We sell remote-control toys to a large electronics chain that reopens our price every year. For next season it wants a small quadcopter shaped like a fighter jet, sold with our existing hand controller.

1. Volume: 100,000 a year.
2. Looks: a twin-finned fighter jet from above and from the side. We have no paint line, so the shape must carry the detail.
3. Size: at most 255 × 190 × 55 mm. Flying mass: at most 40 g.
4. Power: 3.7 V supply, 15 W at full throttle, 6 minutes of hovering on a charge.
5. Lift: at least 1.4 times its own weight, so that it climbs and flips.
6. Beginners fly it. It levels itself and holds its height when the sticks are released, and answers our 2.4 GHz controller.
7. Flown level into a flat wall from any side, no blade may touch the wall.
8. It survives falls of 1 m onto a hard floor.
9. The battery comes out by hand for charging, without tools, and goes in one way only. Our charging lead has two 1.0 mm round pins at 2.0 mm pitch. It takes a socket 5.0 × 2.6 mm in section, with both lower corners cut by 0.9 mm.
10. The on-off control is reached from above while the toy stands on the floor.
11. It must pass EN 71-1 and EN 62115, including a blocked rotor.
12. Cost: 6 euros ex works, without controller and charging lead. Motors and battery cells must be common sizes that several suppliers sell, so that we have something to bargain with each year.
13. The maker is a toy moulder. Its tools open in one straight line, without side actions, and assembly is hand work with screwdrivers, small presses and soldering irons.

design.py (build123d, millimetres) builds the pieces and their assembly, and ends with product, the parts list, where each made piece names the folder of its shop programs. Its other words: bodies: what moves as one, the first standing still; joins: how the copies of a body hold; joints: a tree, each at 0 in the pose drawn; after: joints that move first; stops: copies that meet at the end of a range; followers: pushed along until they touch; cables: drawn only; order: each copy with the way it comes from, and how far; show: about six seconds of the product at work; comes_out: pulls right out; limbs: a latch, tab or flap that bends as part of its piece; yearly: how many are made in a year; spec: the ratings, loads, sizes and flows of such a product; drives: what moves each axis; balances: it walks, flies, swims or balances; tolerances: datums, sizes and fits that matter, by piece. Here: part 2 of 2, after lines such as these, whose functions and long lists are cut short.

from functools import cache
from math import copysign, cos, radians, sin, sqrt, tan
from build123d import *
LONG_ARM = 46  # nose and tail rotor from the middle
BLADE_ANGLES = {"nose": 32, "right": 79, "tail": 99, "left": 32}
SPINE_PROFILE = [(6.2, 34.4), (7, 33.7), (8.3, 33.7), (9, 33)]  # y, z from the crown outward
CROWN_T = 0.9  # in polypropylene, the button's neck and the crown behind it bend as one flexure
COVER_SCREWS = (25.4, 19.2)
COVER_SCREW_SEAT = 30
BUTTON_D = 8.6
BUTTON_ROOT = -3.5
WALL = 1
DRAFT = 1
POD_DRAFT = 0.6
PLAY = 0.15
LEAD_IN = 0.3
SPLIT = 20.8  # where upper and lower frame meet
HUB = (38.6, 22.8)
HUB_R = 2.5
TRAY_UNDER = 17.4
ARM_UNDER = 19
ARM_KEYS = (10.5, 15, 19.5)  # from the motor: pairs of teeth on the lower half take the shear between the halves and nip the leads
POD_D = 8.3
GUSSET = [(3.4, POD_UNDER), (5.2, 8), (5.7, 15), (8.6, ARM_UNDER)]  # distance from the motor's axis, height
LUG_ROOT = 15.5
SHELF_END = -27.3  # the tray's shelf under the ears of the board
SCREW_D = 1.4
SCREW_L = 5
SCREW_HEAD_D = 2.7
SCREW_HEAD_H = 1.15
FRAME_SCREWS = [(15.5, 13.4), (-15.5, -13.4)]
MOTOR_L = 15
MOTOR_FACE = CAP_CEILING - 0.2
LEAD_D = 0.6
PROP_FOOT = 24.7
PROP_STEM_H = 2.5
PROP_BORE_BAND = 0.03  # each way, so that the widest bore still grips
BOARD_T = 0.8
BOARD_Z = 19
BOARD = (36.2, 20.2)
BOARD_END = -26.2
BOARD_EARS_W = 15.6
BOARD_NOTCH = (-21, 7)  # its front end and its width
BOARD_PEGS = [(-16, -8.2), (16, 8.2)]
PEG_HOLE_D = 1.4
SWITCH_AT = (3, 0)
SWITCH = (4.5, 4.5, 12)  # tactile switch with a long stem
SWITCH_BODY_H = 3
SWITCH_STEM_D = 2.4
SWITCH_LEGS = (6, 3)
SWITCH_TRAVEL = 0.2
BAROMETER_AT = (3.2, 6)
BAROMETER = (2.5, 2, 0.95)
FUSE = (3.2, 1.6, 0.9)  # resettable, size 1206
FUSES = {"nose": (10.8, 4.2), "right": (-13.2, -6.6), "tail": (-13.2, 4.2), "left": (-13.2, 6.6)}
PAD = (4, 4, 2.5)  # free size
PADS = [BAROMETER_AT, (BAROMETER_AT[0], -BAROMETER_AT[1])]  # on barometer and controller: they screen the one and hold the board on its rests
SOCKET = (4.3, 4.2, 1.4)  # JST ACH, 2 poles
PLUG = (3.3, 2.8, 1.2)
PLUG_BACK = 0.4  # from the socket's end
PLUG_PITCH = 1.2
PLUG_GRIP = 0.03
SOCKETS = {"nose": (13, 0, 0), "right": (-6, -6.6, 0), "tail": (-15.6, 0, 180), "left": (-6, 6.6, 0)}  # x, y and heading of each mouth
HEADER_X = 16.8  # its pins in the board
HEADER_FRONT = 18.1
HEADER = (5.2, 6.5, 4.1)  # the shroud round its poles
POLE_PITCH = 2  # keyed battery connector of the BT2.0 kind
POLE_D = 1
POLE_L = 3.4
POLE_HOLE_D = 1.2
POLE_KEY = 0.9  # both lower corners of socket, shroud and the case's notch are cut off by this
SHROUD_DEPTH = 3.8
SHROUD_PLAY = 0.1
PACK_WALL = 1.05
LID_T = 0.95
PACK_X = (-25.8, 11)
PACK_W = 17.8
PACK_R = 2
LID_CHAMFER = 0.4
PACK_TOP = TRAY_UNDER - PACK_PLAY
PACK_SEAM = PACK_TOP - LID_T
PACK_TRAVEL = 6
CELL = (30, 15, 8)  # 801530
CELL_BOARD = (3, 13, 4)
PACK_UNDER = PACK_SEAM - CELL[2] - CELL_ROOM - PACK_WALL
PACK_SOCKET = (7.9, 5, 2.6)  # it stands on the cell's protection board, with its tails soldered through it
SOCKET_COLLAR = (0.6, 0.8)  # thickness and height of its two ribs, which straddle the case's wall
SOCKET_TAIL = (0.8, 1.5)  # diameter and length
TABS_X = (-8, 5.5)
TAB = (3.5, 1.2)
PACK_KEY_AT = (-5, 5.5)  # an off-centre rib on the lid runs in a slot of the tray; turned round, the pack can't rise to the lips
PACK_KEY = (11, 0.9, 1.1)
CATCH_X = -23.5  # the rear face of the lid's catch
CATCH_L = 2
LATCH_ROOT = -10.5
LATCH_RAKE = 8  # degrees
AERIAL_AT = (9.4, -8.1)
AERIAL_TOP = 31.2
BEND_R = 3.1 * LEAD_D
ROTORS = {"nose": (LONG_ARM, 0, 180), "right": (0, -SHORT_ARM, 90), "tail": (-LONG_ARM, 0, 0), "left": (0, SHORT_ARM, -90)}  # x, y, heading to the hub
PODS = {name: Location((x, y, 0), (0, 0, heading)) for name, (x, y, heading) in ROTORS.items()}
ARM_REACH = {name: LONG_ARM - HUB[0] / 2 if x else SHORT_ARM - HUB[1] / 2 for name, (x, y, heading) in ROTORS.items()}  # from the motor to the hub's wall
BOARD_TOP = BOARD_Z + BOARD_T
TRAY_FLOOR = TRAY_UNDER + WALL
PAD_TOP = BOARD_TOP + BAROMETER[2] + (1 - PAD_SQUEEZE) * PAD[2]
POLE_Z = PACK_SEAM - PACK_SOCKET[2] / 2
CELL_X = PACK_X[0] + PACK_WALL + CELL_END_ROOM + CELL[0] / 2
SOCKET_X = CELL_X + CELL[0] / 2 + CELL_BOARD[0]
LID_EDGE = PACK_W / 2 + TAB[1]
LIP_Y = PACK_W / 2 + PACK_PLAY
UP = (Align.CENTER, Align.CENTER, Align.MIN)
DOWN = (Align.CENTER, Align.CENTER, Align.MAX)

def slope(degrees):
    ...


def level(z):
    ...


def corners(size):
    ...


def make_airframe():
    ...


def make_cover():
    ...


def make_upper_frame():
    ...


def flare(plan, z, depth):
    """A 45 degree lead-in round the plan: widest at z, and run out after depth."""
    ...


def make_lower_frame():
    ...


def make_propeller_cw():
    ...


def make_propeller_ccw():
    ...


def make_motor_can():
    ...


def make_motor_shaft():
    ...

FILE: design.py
def make_screw():
    with BuildPart() as screw:
        with BuildSketch(Plane.XZ) as section:
            Polygon((0, -SCREW_L), (0.15, -SCREW_L), (SCREW_D / 2, 0.8 * SCREW_D - SCREW_L), (SCREW_D / 2, 0), (SCREW_HEAD_D / 2, 0), (SCREW_HEAD_D / 2, SCREW_HEAD_H), (0, SCREW_HEAD_H), align=None)
            fillet(section.vertices().sort_by_distance((SCREW_HEAD_D / 2, SCREW_HEAD_H, 0))[0], SCREW_HEAD_H / 2)
        revolve(axis=Axis.Z)
        with Locations((0, 0, SCREW_HEAD_H)):  # cross recess
            for turn in (0, 90):
                Box(SCREW_D, SCREW_D / 4, SCREW_HEAD_H / 2, rotation=(0, 0, turn), align=DOWN, mode=Mode.SUBTRACT)
    return screw.part


def board_plan():
    with BuildSketch() as plan:
        RectangleRounded(*BOARD, HUB_R - WALL)
        Rectangle(-BOARD_END, BOARD_EARS_W, align=(Align.MAX, Align.CENTER))
        with Locations((BOARD_NOTCH[0], 0)):
            Rectangle(LONG_ARM, BOARD_NOTCH[1], align=(Align.MAX, Align.CENTER), mode=Mode.SUBTRACT)
        fillet([v for v in plan.vertices() if v.X < BOARD_NOTCH[0] + PLAY or abs(abs(v.Y) - BOARD_EARS_W / 2) < PLAY], 0.6)
    return plan.sketch


def make_board():
    with BuildPart() as board:
        extrude(board_plan(), amount=BOARD_T)
        with Locations(*BOARD_PEGS):
            Hole(PEG_HOLE_D / 2)
        with Locations((HEADER_X, POLE_PITCH / 2), (HEADER_X, -POLE_PITCH / 2)):
            Hole(POLE_HOLE_D / 2)
    return board.part


def make_motor_socket():
    """The origin lies on the board under the end where the leads leave toward +X; the plug goes in from above."""
    with BuildPart() as socket:
        Box(*SOCKET, align=(Align.MAX, Align.CENTER, Align.MIN))
        with Locations((-PLUG_BACK - PLUG[0] / 2, 0, SOCKET[2])):
            Box(PLUG[0] - PLUG_GRIP, PLUG[1] - PLUG_GRIP, PLUG[2], align=DOWN, mode=Mode.SUBTRACT)
        chamfer(socket.faces().sort_by(Axis.Z)[-1].inner_wires()[0].edges(), PLAY)
        with Locations((0, 0, SOCKET[2])):  # notch for the leads
            Box(PLUG[0], PLUG_PITCH + LEAD_D + 0.2, (PLUG[2] + LEAD_D) / 2 + 0.05, align=DOWN, mode=Mode.SUBTRACT)
        with Locations((-SOCKET[0], PLUG_PITCH / 2), (-SOCKET[0], -PLUG_PITCH / 2)):  # solder tails
            Box(0.3, 0.3, 0.15, align=(Align.MAX, Align.CENTER, Align.MIN))
    return socket.part


def make_motor_plug():
    with BuildPart() as plug:
        with Locations((-PLUG_BACK, 0, SOCKET[2])):
            Box(*PLUG, align=(Align.MAX, Align.CENTER, Align.MAX))
        chamfer(plug.edges().filter_by(Axis.X).group_by(Axis.Z)[0], 0.2)
    return plug.part


def make_switch_body():
    with BuildPart() as body:
        Box(*SWITCH[:2], SWITCH_BODY_H, align=UP)
        with Locations((0, 0, SWITCH_BODY_H)):
            Hole(SWITCH_STEM_D / 2 + 0.05, SWITCH_BODY_H / 2)
        with Locations(*corners((SWITCH_LEGS[0] - 0.6, SWITCH_LEGS[1]))):  # legs
            Box(1.4, 0.6, 0.3, align=UP)
    return body.part


def make_switch_button():
    with BuildPart() as button:
        with Locations((0, 0, SWITCH[2])):
            Cylinder(SWITCH_STEM_D / 2, SWITCH[2] - SWITCH_BODY_H / 2 - SWITCH_TRAVEL, align=DOWN)
        chamfer(button.edges().group_by(Axis.Z)[-1], 0.2)
    return button.part


def make_barometer():
    with BuildPart() as sensor:
        Box(*BAROMETER, align=UP)
    return sensor.part


def make_motor_fuse():
    with BuildPart() as fuse:
        Box(*FUSE, align=UP)
    return fuse.part


def make_foam_pad():
    with BuildPart() as pad:
        with BuildSketch():
            RectangleRounded(*PAD[:2], WALL)
        extrude(amount=PAD[2])
    return pad.part


def pole_profile(play=0):
    """The keyed section of the battery connector, seen along its poles."""
    with BuildSketch() as profile:
        Rectangle(PACK_SOCKET[1] + play, PACK_SOCKET[2] + play)
        chamfer(profile.vertices().group_by(Axis.Y)[0], POLE_KEY)
    return profile.sketch


def make_battery_header():
    """The origin lies under the board between its pins; its shrouded poles point aft."""
    front, z = HEADER_FRONT - HEADER_X, POLE_Z - BOARD_Z
    mouth = Plane.YZ.offset(front - HEADER[0]).shift_origin((front - HEADER[0], 0, z))
    with BuildPart() as header:
        Box(2 * front, PACK_SOCKET[1], -z, align=DOWN)
        with Locations((front, 0, z)):
            Box(*HEADER, align=(Align.MAX, Align.CENTER, Align.CENTER))
        chamfer(header.edges().group_by(Axis.Z)[0], LEAD_IN)
        extrude(mouth * pole_profile(SHROUD_PLAY), amount=SHROUD_DEPTH, mode=Mode.SUBTRACT)
        add(mouth * flare(pole_profile(SHROUD_PLAY), 0, PLAY), mode=Mode.SUBTRACT)
        with Locations((0, POLE_PITCH / 2), (0, -POLE_PITCH / 2)):
            Cylinder(POLE_D / 2, BOARD_T + 0.3, align=UP)
        with BuildSketch(mouth.offset(SHROUD_DEPTH)):
            with GridLocations(POLE_PITCH, 0, 2, 1):
                Circle(POLE_D / 2)
        extrude(amount=-POLE_L)
    return header.part


def pack_plan(inset=0):
    with BuildSketch() as plan:
        with Locations((sum(PACK_X) / 2, 0)):
            RectangleRounded(PACK_X[1] - PACK_X[0] - 2 * inset, PACK_W - 2 * inset, PACK_R - inset)
    return plan.sketch


def socket_notch():
    """Through the case's front wall: it takes the socket one way up only."""
    with BuildPart() as notch:
        extrude(Plane.YZ.shift_origin((0, 0, POLE_Z)).offset(PACK_X[1]) * pole_profile(), amount=-2 * PACK_WALL)
    return notch.part


def make_battery_case():
    floor = PACK_UNDER + PACK_WALL
    with BuildPart() as room:
        extrude(level(PACK_SEAM) * pack_plan(PACK_WALL), amount=floor - PACK_SEAM, taper=POD_DRAFT)
        fillet(room.faces().sort_by(Axis.Z)[0].edges(), PACK_WALL / 2)
    with BuildPart() as case:
        extrude(level(PACK_SEAM) * pack_plan(), amount=PACK_UNDER - PACK_SEAM, taper=POD_DRAFT)
        fillet(case.faces().sort_by(Axis.Z)[0].edges(), 1.5 * PACK_WALL)
        add(room.part, mode=Mode.SUBTRACT)
        add(socket_notch(), mode=Mode.SUBTRACT)
    return case.part


def make_battery_lid():
    side = PACK_W / 2
    with BuildPart() as lid:
        with BuildSketch(level(PACK_SEAM)):
            add(pack_plan())
            with Locations(*[(x, 0) for x in TABS_X]):
                Rectangle(TAB[0], 2 * LID_EDGE)
        extrude(amount=LID_T)
        chamfer(lid.faces().sort_by(Axis.Z)[-1].edges(), LID_CHAMFER)
        with BuildSketch(level(PACK_SEAM)):  # catch for the latch: a ramp in front, raked behind
            root = CATCH_X + TAB[1] * slope(LATCH_RAKE)
            Polygon((root, side - WALL), (CATCH_X + CATCH_L, side - WALL), (CATCH_X + CATCH_L, side), (CATCH_X + CATCH_L / 4, LID_EDGE), (CATCH_X, LID_EDGE), (root, side), align=None)
        extrude(amount=LID_T)
        with BuildSketch(level(PACK_TOP)):  # key
            with Locations(PACK_KEY_AT):
                SlotOverall(*PACK_KEY[:2])
        extrude(amount=PACK_KEY[2], taper=5 * DRAFT)
        with BuildSketch(level(PACK_SEAM)):  # rim that locates it in the case
            add(pack_plan(PACK_WALL + 0.05))
            with Locations((sum(PACK_X) / 2, 0)):
                Rectangle(PACK_X[1] - PACK_X[0] - 4 * PACK_WALL, PACK_W - 4 * PACK_WALL, mode=Mode.SUBTRACT)
            with Locations((PACK_X[1], 0)):
                Rectangle(PACK_SOCKET[0], PACK_SOCKET[1] + 2 * WALL, mode=Mode.SUBTRACT)
        extrude(amount=-0.5)
    return lid.part


def make_cell():
    with BuildPart() as cell:
        Box(*CELL, align=UP)
        fillet(cell.edges().filter_by(Axis.X), 0.3 * CELL[2])
        with Locations((CELL[0] / 2, 0, CELL[2] - CELL_BOARD[2] / 2)):  # the protection board stands across its end
            Box(*CELL_BOARD, align=(Align.MIN, Align.CENTER, Align.CENTER))
        with Locations(Plane((SOCKET_X - CELL_X, 0, POLE_Z - PACK_UNDER - PACK_WALL), (0, 1, 0), (1, 0, 0))):  # plated holes of its two terminals
            with GridLocations(POLE_PITCH, 0, 2, 1):
                Hole(SOCKET_TAIL[0] / 2 + 0.03, SOCKET_TAIL[1])
    return cell.part


def make_battery_socket():
    """The origin lies between its tails; its mouth faces +X."""
    thick, high = SOCKET_COLLAR
    wall = PACK_X[1] - PACK_WALL / 2 - SOCKET_X
    with BuildPart() as socket:
        extrude(Plane.YZ * pole_profile(), amount=PACK_SOCKET[0])
        chamfer(socket.faces().sort_by(Axis.X)[-1].edges(), LEAD_IN)
        with Locations((wall, 0)):
            with GridLocations(PACK_WALL + SHROUD_PLAY + thick, 0, 2, 1):
                Box(thick, PACK_SOCKET[1] + 2 * high, PACK_SOCKET[2])
        with Locations(Plane.YZ.offset(PACK_SOCKET[0])):
            with GridLocations(POLE_PITCH, 0, 2, 1):
                CounterSinkHole(POLE_D / 2 + 0.02, POLE_D / 2 + PLAY, SHROUD_DEPTH)
        with BuildSketch(Plane.YZ):
            with GridLocations(POLE_PITCH, 0, 2, 1):
                Circle(SOCKET_TAIL[0] / 2)
        extrude(amount=-SOCKET_TAIL[1])
    return socket.part


def on_rotor(name, z):
    return Location((*ROTORS[name][:2], z), (0, 0, BLADE_ANGLES[name]))


def motor_lead(name, side):
    """From the brush plate round under the can, up the gusset, and along the floor of the lower arm, below the split, to the plug."""
    brushes, apart, run = MOTOR_FACE - MOTOR_L + 0.4, side * LEAD_D / 2, ARM_UNDER + WALL + 0.6 * LEAD_D
    way = [((0, apart, brushes), (0, 0, -1)), ((BEND_R, apart, brushes - BEND_R), (1, 0, 0)), ((2 * BEND_R, apart, brushes), (0, 0, 1)),
           ((POD_D / 2, apart, LUG_ROOT + WALL), (0.1, 0, 1)), ((GUSSET[-1][0], apart, run), (1, 0, 0)), ((ARM_KEYS[-1] + WALL, apart, run), (1, 0, 0)),
           ((ARM_REACH[name], apart, SPLIT), (1, 0, 0))]
    pod, plug = Plane(PODS[name]), Plane(SOCKET_PLACES[name])
    points = [(pod.from_local_coords(at), pod.from_local_coords(along) - pod.origin) for at, along in way]
    if ROTORS[name][1]:  # the wing motors' leads turn aft inside the hub
        points.append((pod.from_local_coords((ARM_REACH[name] + WALL, apart, SPLIT)), pod.x_dir))
    points.append((plug.from_local_coords((-PLUG_BACK, -side * PLUG_PITCH / 2, SOCKET[2] - PLUG[2] / 2)), -plug.x_dir))
    return [["frame", list(at), list(along)] for at, along in points]


def aerial():
    x, y = AERIAL_AT
    return [["frame", [x, y, BOARD_TOP], [0, 0, 1]], ["frame", [x, y, AERIAL_TOP - BEND_R], [0, 0, 1]], ["frame", [x, y + BEND_R, AERIAL_TOP], [0, 1, 0]], ["frame", [x, -y, AERIAL_TOP], [0, 1, 0]]]


SOCKET_PLACES = {name: Location((x, y, BOARD_TOP), (0, 0, heading)) for name, (x, y, heading) in SOCKETS.items()}

if __name__ == "__main__":
    can, shaft, screw, pad, fuse = make_motor_can(), make_motor_shaft(), make_screw(), make_foam_pad(), make_motor_fuse()
    cw, ccw, socket, plug = make_propeller_cw(), make_propeller_ccw(), make_motor_socket(), make_motor_plug()
    assembly = Compound(children=[
        Location() * make_lower_frame(),  # Lower frame-1
        Location() * make_upper_frame(),  # Upper frame-1
        Location() * make_airframe(),  # Airframe-1
        Location() * make_cover(),  # Cover-1
        *[Location((x, y, COVER_SCREW_SEAT), (0, 0, 30)) * screw for x, y in corners(COVER_SCREWS)],  # Screw
        *[Location((x, y, SPLIT - WALL), (180, 0, 0)) * screw for x, y in FRAME_SCREWS],  # Screw
        *[pod * Location((0, 0, MOTOR_FACE)) * can for pod in PODS.values()],  # Motor can
        *[on_rotor(name, MOTOR_FACE) * shaft for name in ROTORS],  # Motor shaft
        *[on_rotor(name, PROP_FOOT) * cw for name in ("nose", "tail")],  # Propeller CW
        *[on_rotor(name, PROP_FOOT) * ccw for name in ("right", "left")],  # Propeller CCW
        Location((0, 0, BOARD_Z)) * make_board(),  # Control board-1
        *[place * socket for place in SOCKET_PLACES.values()],  # Motor socket
        *[place * plug for place in SOCKET_PLACES.values()],  # Motor plug
        Location((*SWITCH_AT, BOARD_TOP)) * make_switch_body(),  # Switch body-1
        Location((*SWITCH_AT, BOARD_TOP)) * make_switch_button(),  # Switch button-1
        Location((*BAROMETER_AT, BOARD_TOP)) * make_barometer(),  # Barometer-1
        *[Location((x, y, BOARD_TOP)) * fuse for x, y in FUSES.values()],  # Motor fuse
        *[Location((x, y, PAD_TOP - PAD[2])) * pad for x, y in PADS],  # Foam pad
        Location((HEADER_X, 0, BOARD_Z)) * make_battery_header(),  # Battery header-1
        Location() * make_battery_case(),  # Battery case-1
        Location() * make_battery_lid(),  # Battery lid-1
        Location((CELL_X, 0, PACK_UNDER + PACK_WALL)) * make_cell(),  # Cell-1
        Location((SOCKET_X, 0, POLE_Z)) * make_battery_socket(),  # Battery socket-1
    ])

MOTOR = "coreless motor 6 x 15, shaft 0.8, 3.7 V, 50000 rpm, 1.0 ohm"  # sold in two hands, told apart by their leads, and listed as one
PUSH_SWITCH = "tactile switch 4.5 x 4.5 x 12, surface mount, 1.6 N"
BATTERY = "lithium polymer pouch cell 801530, 3.7 V, 300 mAh, 25 C, with protection board against short circuit, overcharge and deep discharge"
PROPELLERS = {"nose": "Propeller CW-1", "right": "Propeller CCW-1", "tail": "Propeller CW-2", "left": "Propeller CCW-2"}
SENSE = {"nose": -1, "right": 1, "tail": -1, "left": 1}  # 1 is anticlockwise from above
LEAD_COLOURS = {-1: ("red", "blue"), 1: ("white", "black")}
NUMBER = {name: k for k, name in enumerate(ROTORS, 1)}
BUTTON_PRESS = 3  # degrees
LATCH_LIFT = 5.5  # degrees
FROM_ABOVE = {"from": [0, 0, 1], "travel": 30}
FROM_BELOW = {"from": [0, 0, -1], "travel": 20}


def copies(piece, first=1, last=4):
    return [f"{piece}-{k}" for k in range(first, last + 1)]


def spin(turns):
    return {f"{name} rotor": 360 * turns * sense for name, sense in SENSE.items()}


product = {
    "name": "Fighter-jet toy quadcopter",
    "yearly": 100000,
    "pieces": {
        "Airframe": {"folder": "airframe", "material": "foam", "finish": "#141414 plastic"},  # expanded polypropylene, moulded at 55 g/L: 6 g
        "Upper frame": {"folder": "upper_frame", "material": "ABS", "finish": "black plastic"},
        "Lower frame": {"folder": "lower_frame", "material": "ABS", "finish": "black plastic"},
        "Cover": {"folder": "cover", "material": "PP", "finish": "black plastic"},
        "Propeller CW": {"folder": "propeller_cw", "material": "PA6", "finish": "black plastic"},
        "Propeller CCW": {"folder": "propeller_ccw", "material": "PA6", "finish": "black plastic"},
        "Battery case": {"folder": "battery_case", "material": "ABS", "finish": "black plastic"},
        "Battery lid": {"folder": "battery_lid", "material": "ABS", "finish": "black plastic"},
        "Control board": {"folder": "control_board", "material": "FR4", "finish": "blue"},
        "Foam pad": {"folder": "foam_pad", "material": "foam", "finish": "dark grey foam"},  # open-cell polyurethane
        "Screw": {"bought": "TAPPING 1.4x5", "finish": "nickel"},
        "Motor can": {"bought": MOTOR, "material": "steel, nickel plated", "finish": "nickel", "grams": 1.6},
        "Motor shaft": {"bought": MOTOR, "material": "stainless steel", "finish": "steel", "grams": 0.087},
        "Motor socket": {"bought": "JST ACH header BM02B-ACHSS-GAN-ETF, 2 poles, 2 A", "material": "PA6", "finish": "white plastic", "grams": 0.03},
        "Motor plug": {"bought": "JST ACH housing ACHR-02V-S, 2 poles, 2 A", "material": "PA6", "finish": "white plastic", "grams": 0.02},
        "Switch body": {"bought": PUSH_SWITCH, "material": "PA6", "finish": "black plastic", "grams": 0.12},
        "Switch button": {"bought": PUSH_SWITCH, "material": "acetal (POM)", "finish": "black plastic", "grams": 0.06},
        "Barometer": {"bought": "barometric pressure sensor BMP280", "material": "steel", "finish": "steel", "grams": 0.01},
        "Motor fuse": {"bought": "resettable fuse 1206, holds 1.1 A, trips at 2.2 A, 6 V, 0.1 ohm at most", "material": "FR4", "finish": "black plastic", "grams": 0.02},
        "Battery header": {"bought": "keyed battery connector, shrouded header, 2 poles of 1.0 at 2.0 pitch, right angle, 9 A", "material": "PA6", "finish": "black plastic", "grams": 0.25},  # housing
        "Battery socket": {"bought": "keyed battery connector, socket with solder tails, 2 poles of 1.0 at 2.0 pitch, 9 A", "material": "PA6", "finish": "white plastic", "grams": 0.17},  # housing
        "Cell": {"bought": BATTERY, "material": "foil pouch, lithium polymer", "finish": "silver foil", "grams": 7.6},
    },
    "bodies": {
        "frame": ["Lower frame-1"],
        **{f"{name} rotor": [f"Motor shaft-{k}", PROPELLERS[name]] for name, k in NUMBER.items()},
        "battery": ["Battery case-1", "Battery lid-1", "Cell-1", "Battery socket-1"],
        "switch button": ["Switch button-1"],
    },
    "joins": [
        ["Upper frame-1", "Lower frame-1", "snap"],
        *[[can, "Lower frame-1", "press"] for can in copies("Motor can")],
        *[[f"Motor shaft-{k}", PROPELLERS[name], "press"] for name, k in NUMBER.items()],
        *[[part, "Control board-1", "solder"] for part in [*copies("Motor socket"), *copies("Motor fuse"), "Switch body-1", "Barometer-1", "Battery header-1"]],
        *[[plug, socket, "press"] for plug, socket in zip(copies("Motor plug"), copies("Motor socket"))],
        *[[pad, "Upper frame-1", "glue"] for pad in copies("Foam pad", 1, 2)],  # self-adhesive; the dry side lies on the barometer's port
        ["Battery socket-1", "Cell-1", "solder"],  # to the protection board, before that is folded against the pouch
        ["Cell-1", "Battery case-1", "glue"],
        ["Battery lid-1", "Battery case-1", "glue"],  # solvent cement
    ],
    "joints": [
        *[{"name": f"{name} rotor", "type": "hinge", "on": "frame", "moves": f"{name} rotor", "at": [x, y, MOTOR_FACE], "axis": [0, 0, 1]} for name, (x, y, heading) in ROTORS.items()],
        # The pack does not pull out along its slide: at the rear stop its tabs are off the lips, and it drops out downward
        {"name": "battery", "type": "slide", "on": "frame", "moves": "battery", "at": [0, 0, PACK_SEAM], "axis": [-1, 0, 0], "range": [0, PACK_TRAVEL],
         "comes_out": True, "after": {"detent": LATCH_LIFT}},
        {"name": "switch", "type": "slide", "on": "frame", "moves": "switch button", "at": [*SWITCH_AT, BOARD_TOP + SWITCH[2]], "axis": [0, 0, -1], "range": [0, SWITCH_TRAVEL]},
    ],

    "limbs": [
        # Only the round tongue inside the slit bends, not the corners of the cover that its box takes in
        {"name": "power button", "of": "Cover-1", "box": [[BUTTON_ROOT, -BUTTON_D / 2, BOARD_TOP + SWITCH[2]], [BUTTON_D / 2, BUTTON_D / 2, SPINE_PROFILE[0][1] + PLAY]],
         "at": [BUTTON_ROOT, 0, SPINE_PROFILE[0][1] - CROWN_T / 2], "axis": [0, 1, 0], "range": [0, BUTTON_PRESS]},
        # The battery's latch: the lid's ramp pushes it aside on the way in, a finger on the way out
        {"name": "detent", "of": "Lower frame-1", "box": [[SHELF_END - PLAY, LIP_Y + PLAY / 3, PACK_UNDER], [LATCH_ROOT, HUB[1] / 2 + PLAY, TRAY_FLOOR + PLAY]],
         "at": [LATCH_ROOT, (HUB[1] - WALL) / 2, TRAY_UNDER], "axis": [0, 0, -1], "range": [0, LATCH_LIFT]},
    ],
    "followers": [{"joint": "switch", "between": ["Switch button-1", "power button"], "toward": -1}],
    "stops": [{"joint": "battery", "at": at, "between": ["Battery lid-1", "Lower frame-1"]} for at in (0, PACK_TRAVEL)],
    # The peak is at 1.9 A. The controller reads each motor's shunt: it holds one motor to 1.9 A and the four together to 6 A, and stops them all when one stays at its limit for 0.2 s.
    "drives": [{"joint": f"{name} rotor", "by": [f"Motor can-{k}", f"Motor shaft-{k}"], "rated": 0.0005, "peak": 0.0013, "speed": 31500 * 6, "brake": False} for name, k in NUMBER.items()],
    "balances": True,
    # Rails. VBAT: the cell, 3.7 V, 6 A at most, through its protection board, the keyed socket soldered to that, and the header to the board.
    #        +3V0: regulator U4 on VBAT, 3.0 V, 40 mA, for radio controller U1, gyro U2, barometer U3 and the four lamps, all on the board.
    # Motors, by fuse, switch, shunt and socket: nose F1, Q1, R13, J1; right F2, Q2, R14, J2; tail F3, Q3, R15, J3; left F4, Q4, R16, J4; each by its pair of leads through its arm.
    # Aerial: an open-ended wire on U1's matching coil. The pack is charged outside, on a USB lead that is left out like the hand controller.
    # Stop: the power button SW1 is an input of U1, which drops all four gates; resistors hold them low while it sleeps. No brakes, encoders or fans.
    "cables": [
        *[{"d": LEAD_D, "finish": f"{colour} plastic", "through": motor_lead(name, side)} for name in ROTORS for side, colour in zip((1, -1), LEAD_COLOURS[SENSE[name]])],
        {"d": LEAD_D, "finish": "grey plastic", "through": aerial()},
    ],
    "order": [
        {"put": ["Lower frame-1"]},
        {"group": "board", "steps": [
            {"put": ["Control board-1"]},
            {"put": [*copies("Motor socket"), *copies("Motor fuse"), "Barometer-1"], **FROM_ABOVE},
            {"put": ["Switch body-1", "Switch button-1"], **FROM_ABOVE},
            {"put": ["Battery header-1"], **FROM_BELOW},
        ]},
        {"put": ["@board"], **FROM_ABOVE},
        *[{"put": [can, shaft], **FROM_ABOVE} for can, shaft in zip(copies("Motor can"), copies("Motor shaft"))],
        {"put": copies("Motor plug"), **FROM_ABOVE},
        {"group": "top", "steps": [
            {"put": ["Upper frame-1"]},
            {"put": copies("Foam pad", 1, 2), **FROM_BELOW},
        ]},
        {"put": ["@top"], **FROM_ABOVE},
        {"put": copies("Screw", 5, 6), **FROM_BELOW},
        {"put": ["Airframe-1"], **FROM_ABOVE},
        {"put": ["Cover-1"], **FROM_ABOVE},
        {"put": copies("Screw"), **FROM_ABOVE},
        {"put": list(PROPELLERS.values()), **FROM_ABOVE},
        {"group": "cell", "steps": [
            {"put": ["Cell-1"]},
            {"put": ["Battery socket-1"], "from": [1, 0, 0], "travel": 10},
        ]},
        {"group": "pack", "steps": [
            {"put": ["Battery case-1"]},
            {"put": ["@cell"], **FROM_ABOVE},
            {"put": ["Battery lid-1"], **FROM_ABOVE},
        ]},
        {"put": ["@pack"], "path": [[-PACK_TRAVEL, 0, 0], [0, 0, -20]]},
    ],
    "show": [
        {"move": {"power button": BUTTON_PRESS}, "seconds": 0.4},
        {"move": {"power button": 0}, "light": True, "seconds": 0.4},
        {"move": spin(2), "seconds": 1.5},
        {"move": spin(16), "seconds": 3.7, "steady": True},
    ],
    "tolerances": {name: {"features": [{"at": [0, 0, PROP_STEM_H], "size": [-PROP_BORE_BAND, PROP_BORE_BAND]}]} for name in ("Propeller CW", "Propeller CCW")},
    "spec": {
        "size": [230, 170, 54],
        "grams": 37,
        "volts": 3.7, "watts": 15, "run_hours": 0.1,
    },
}
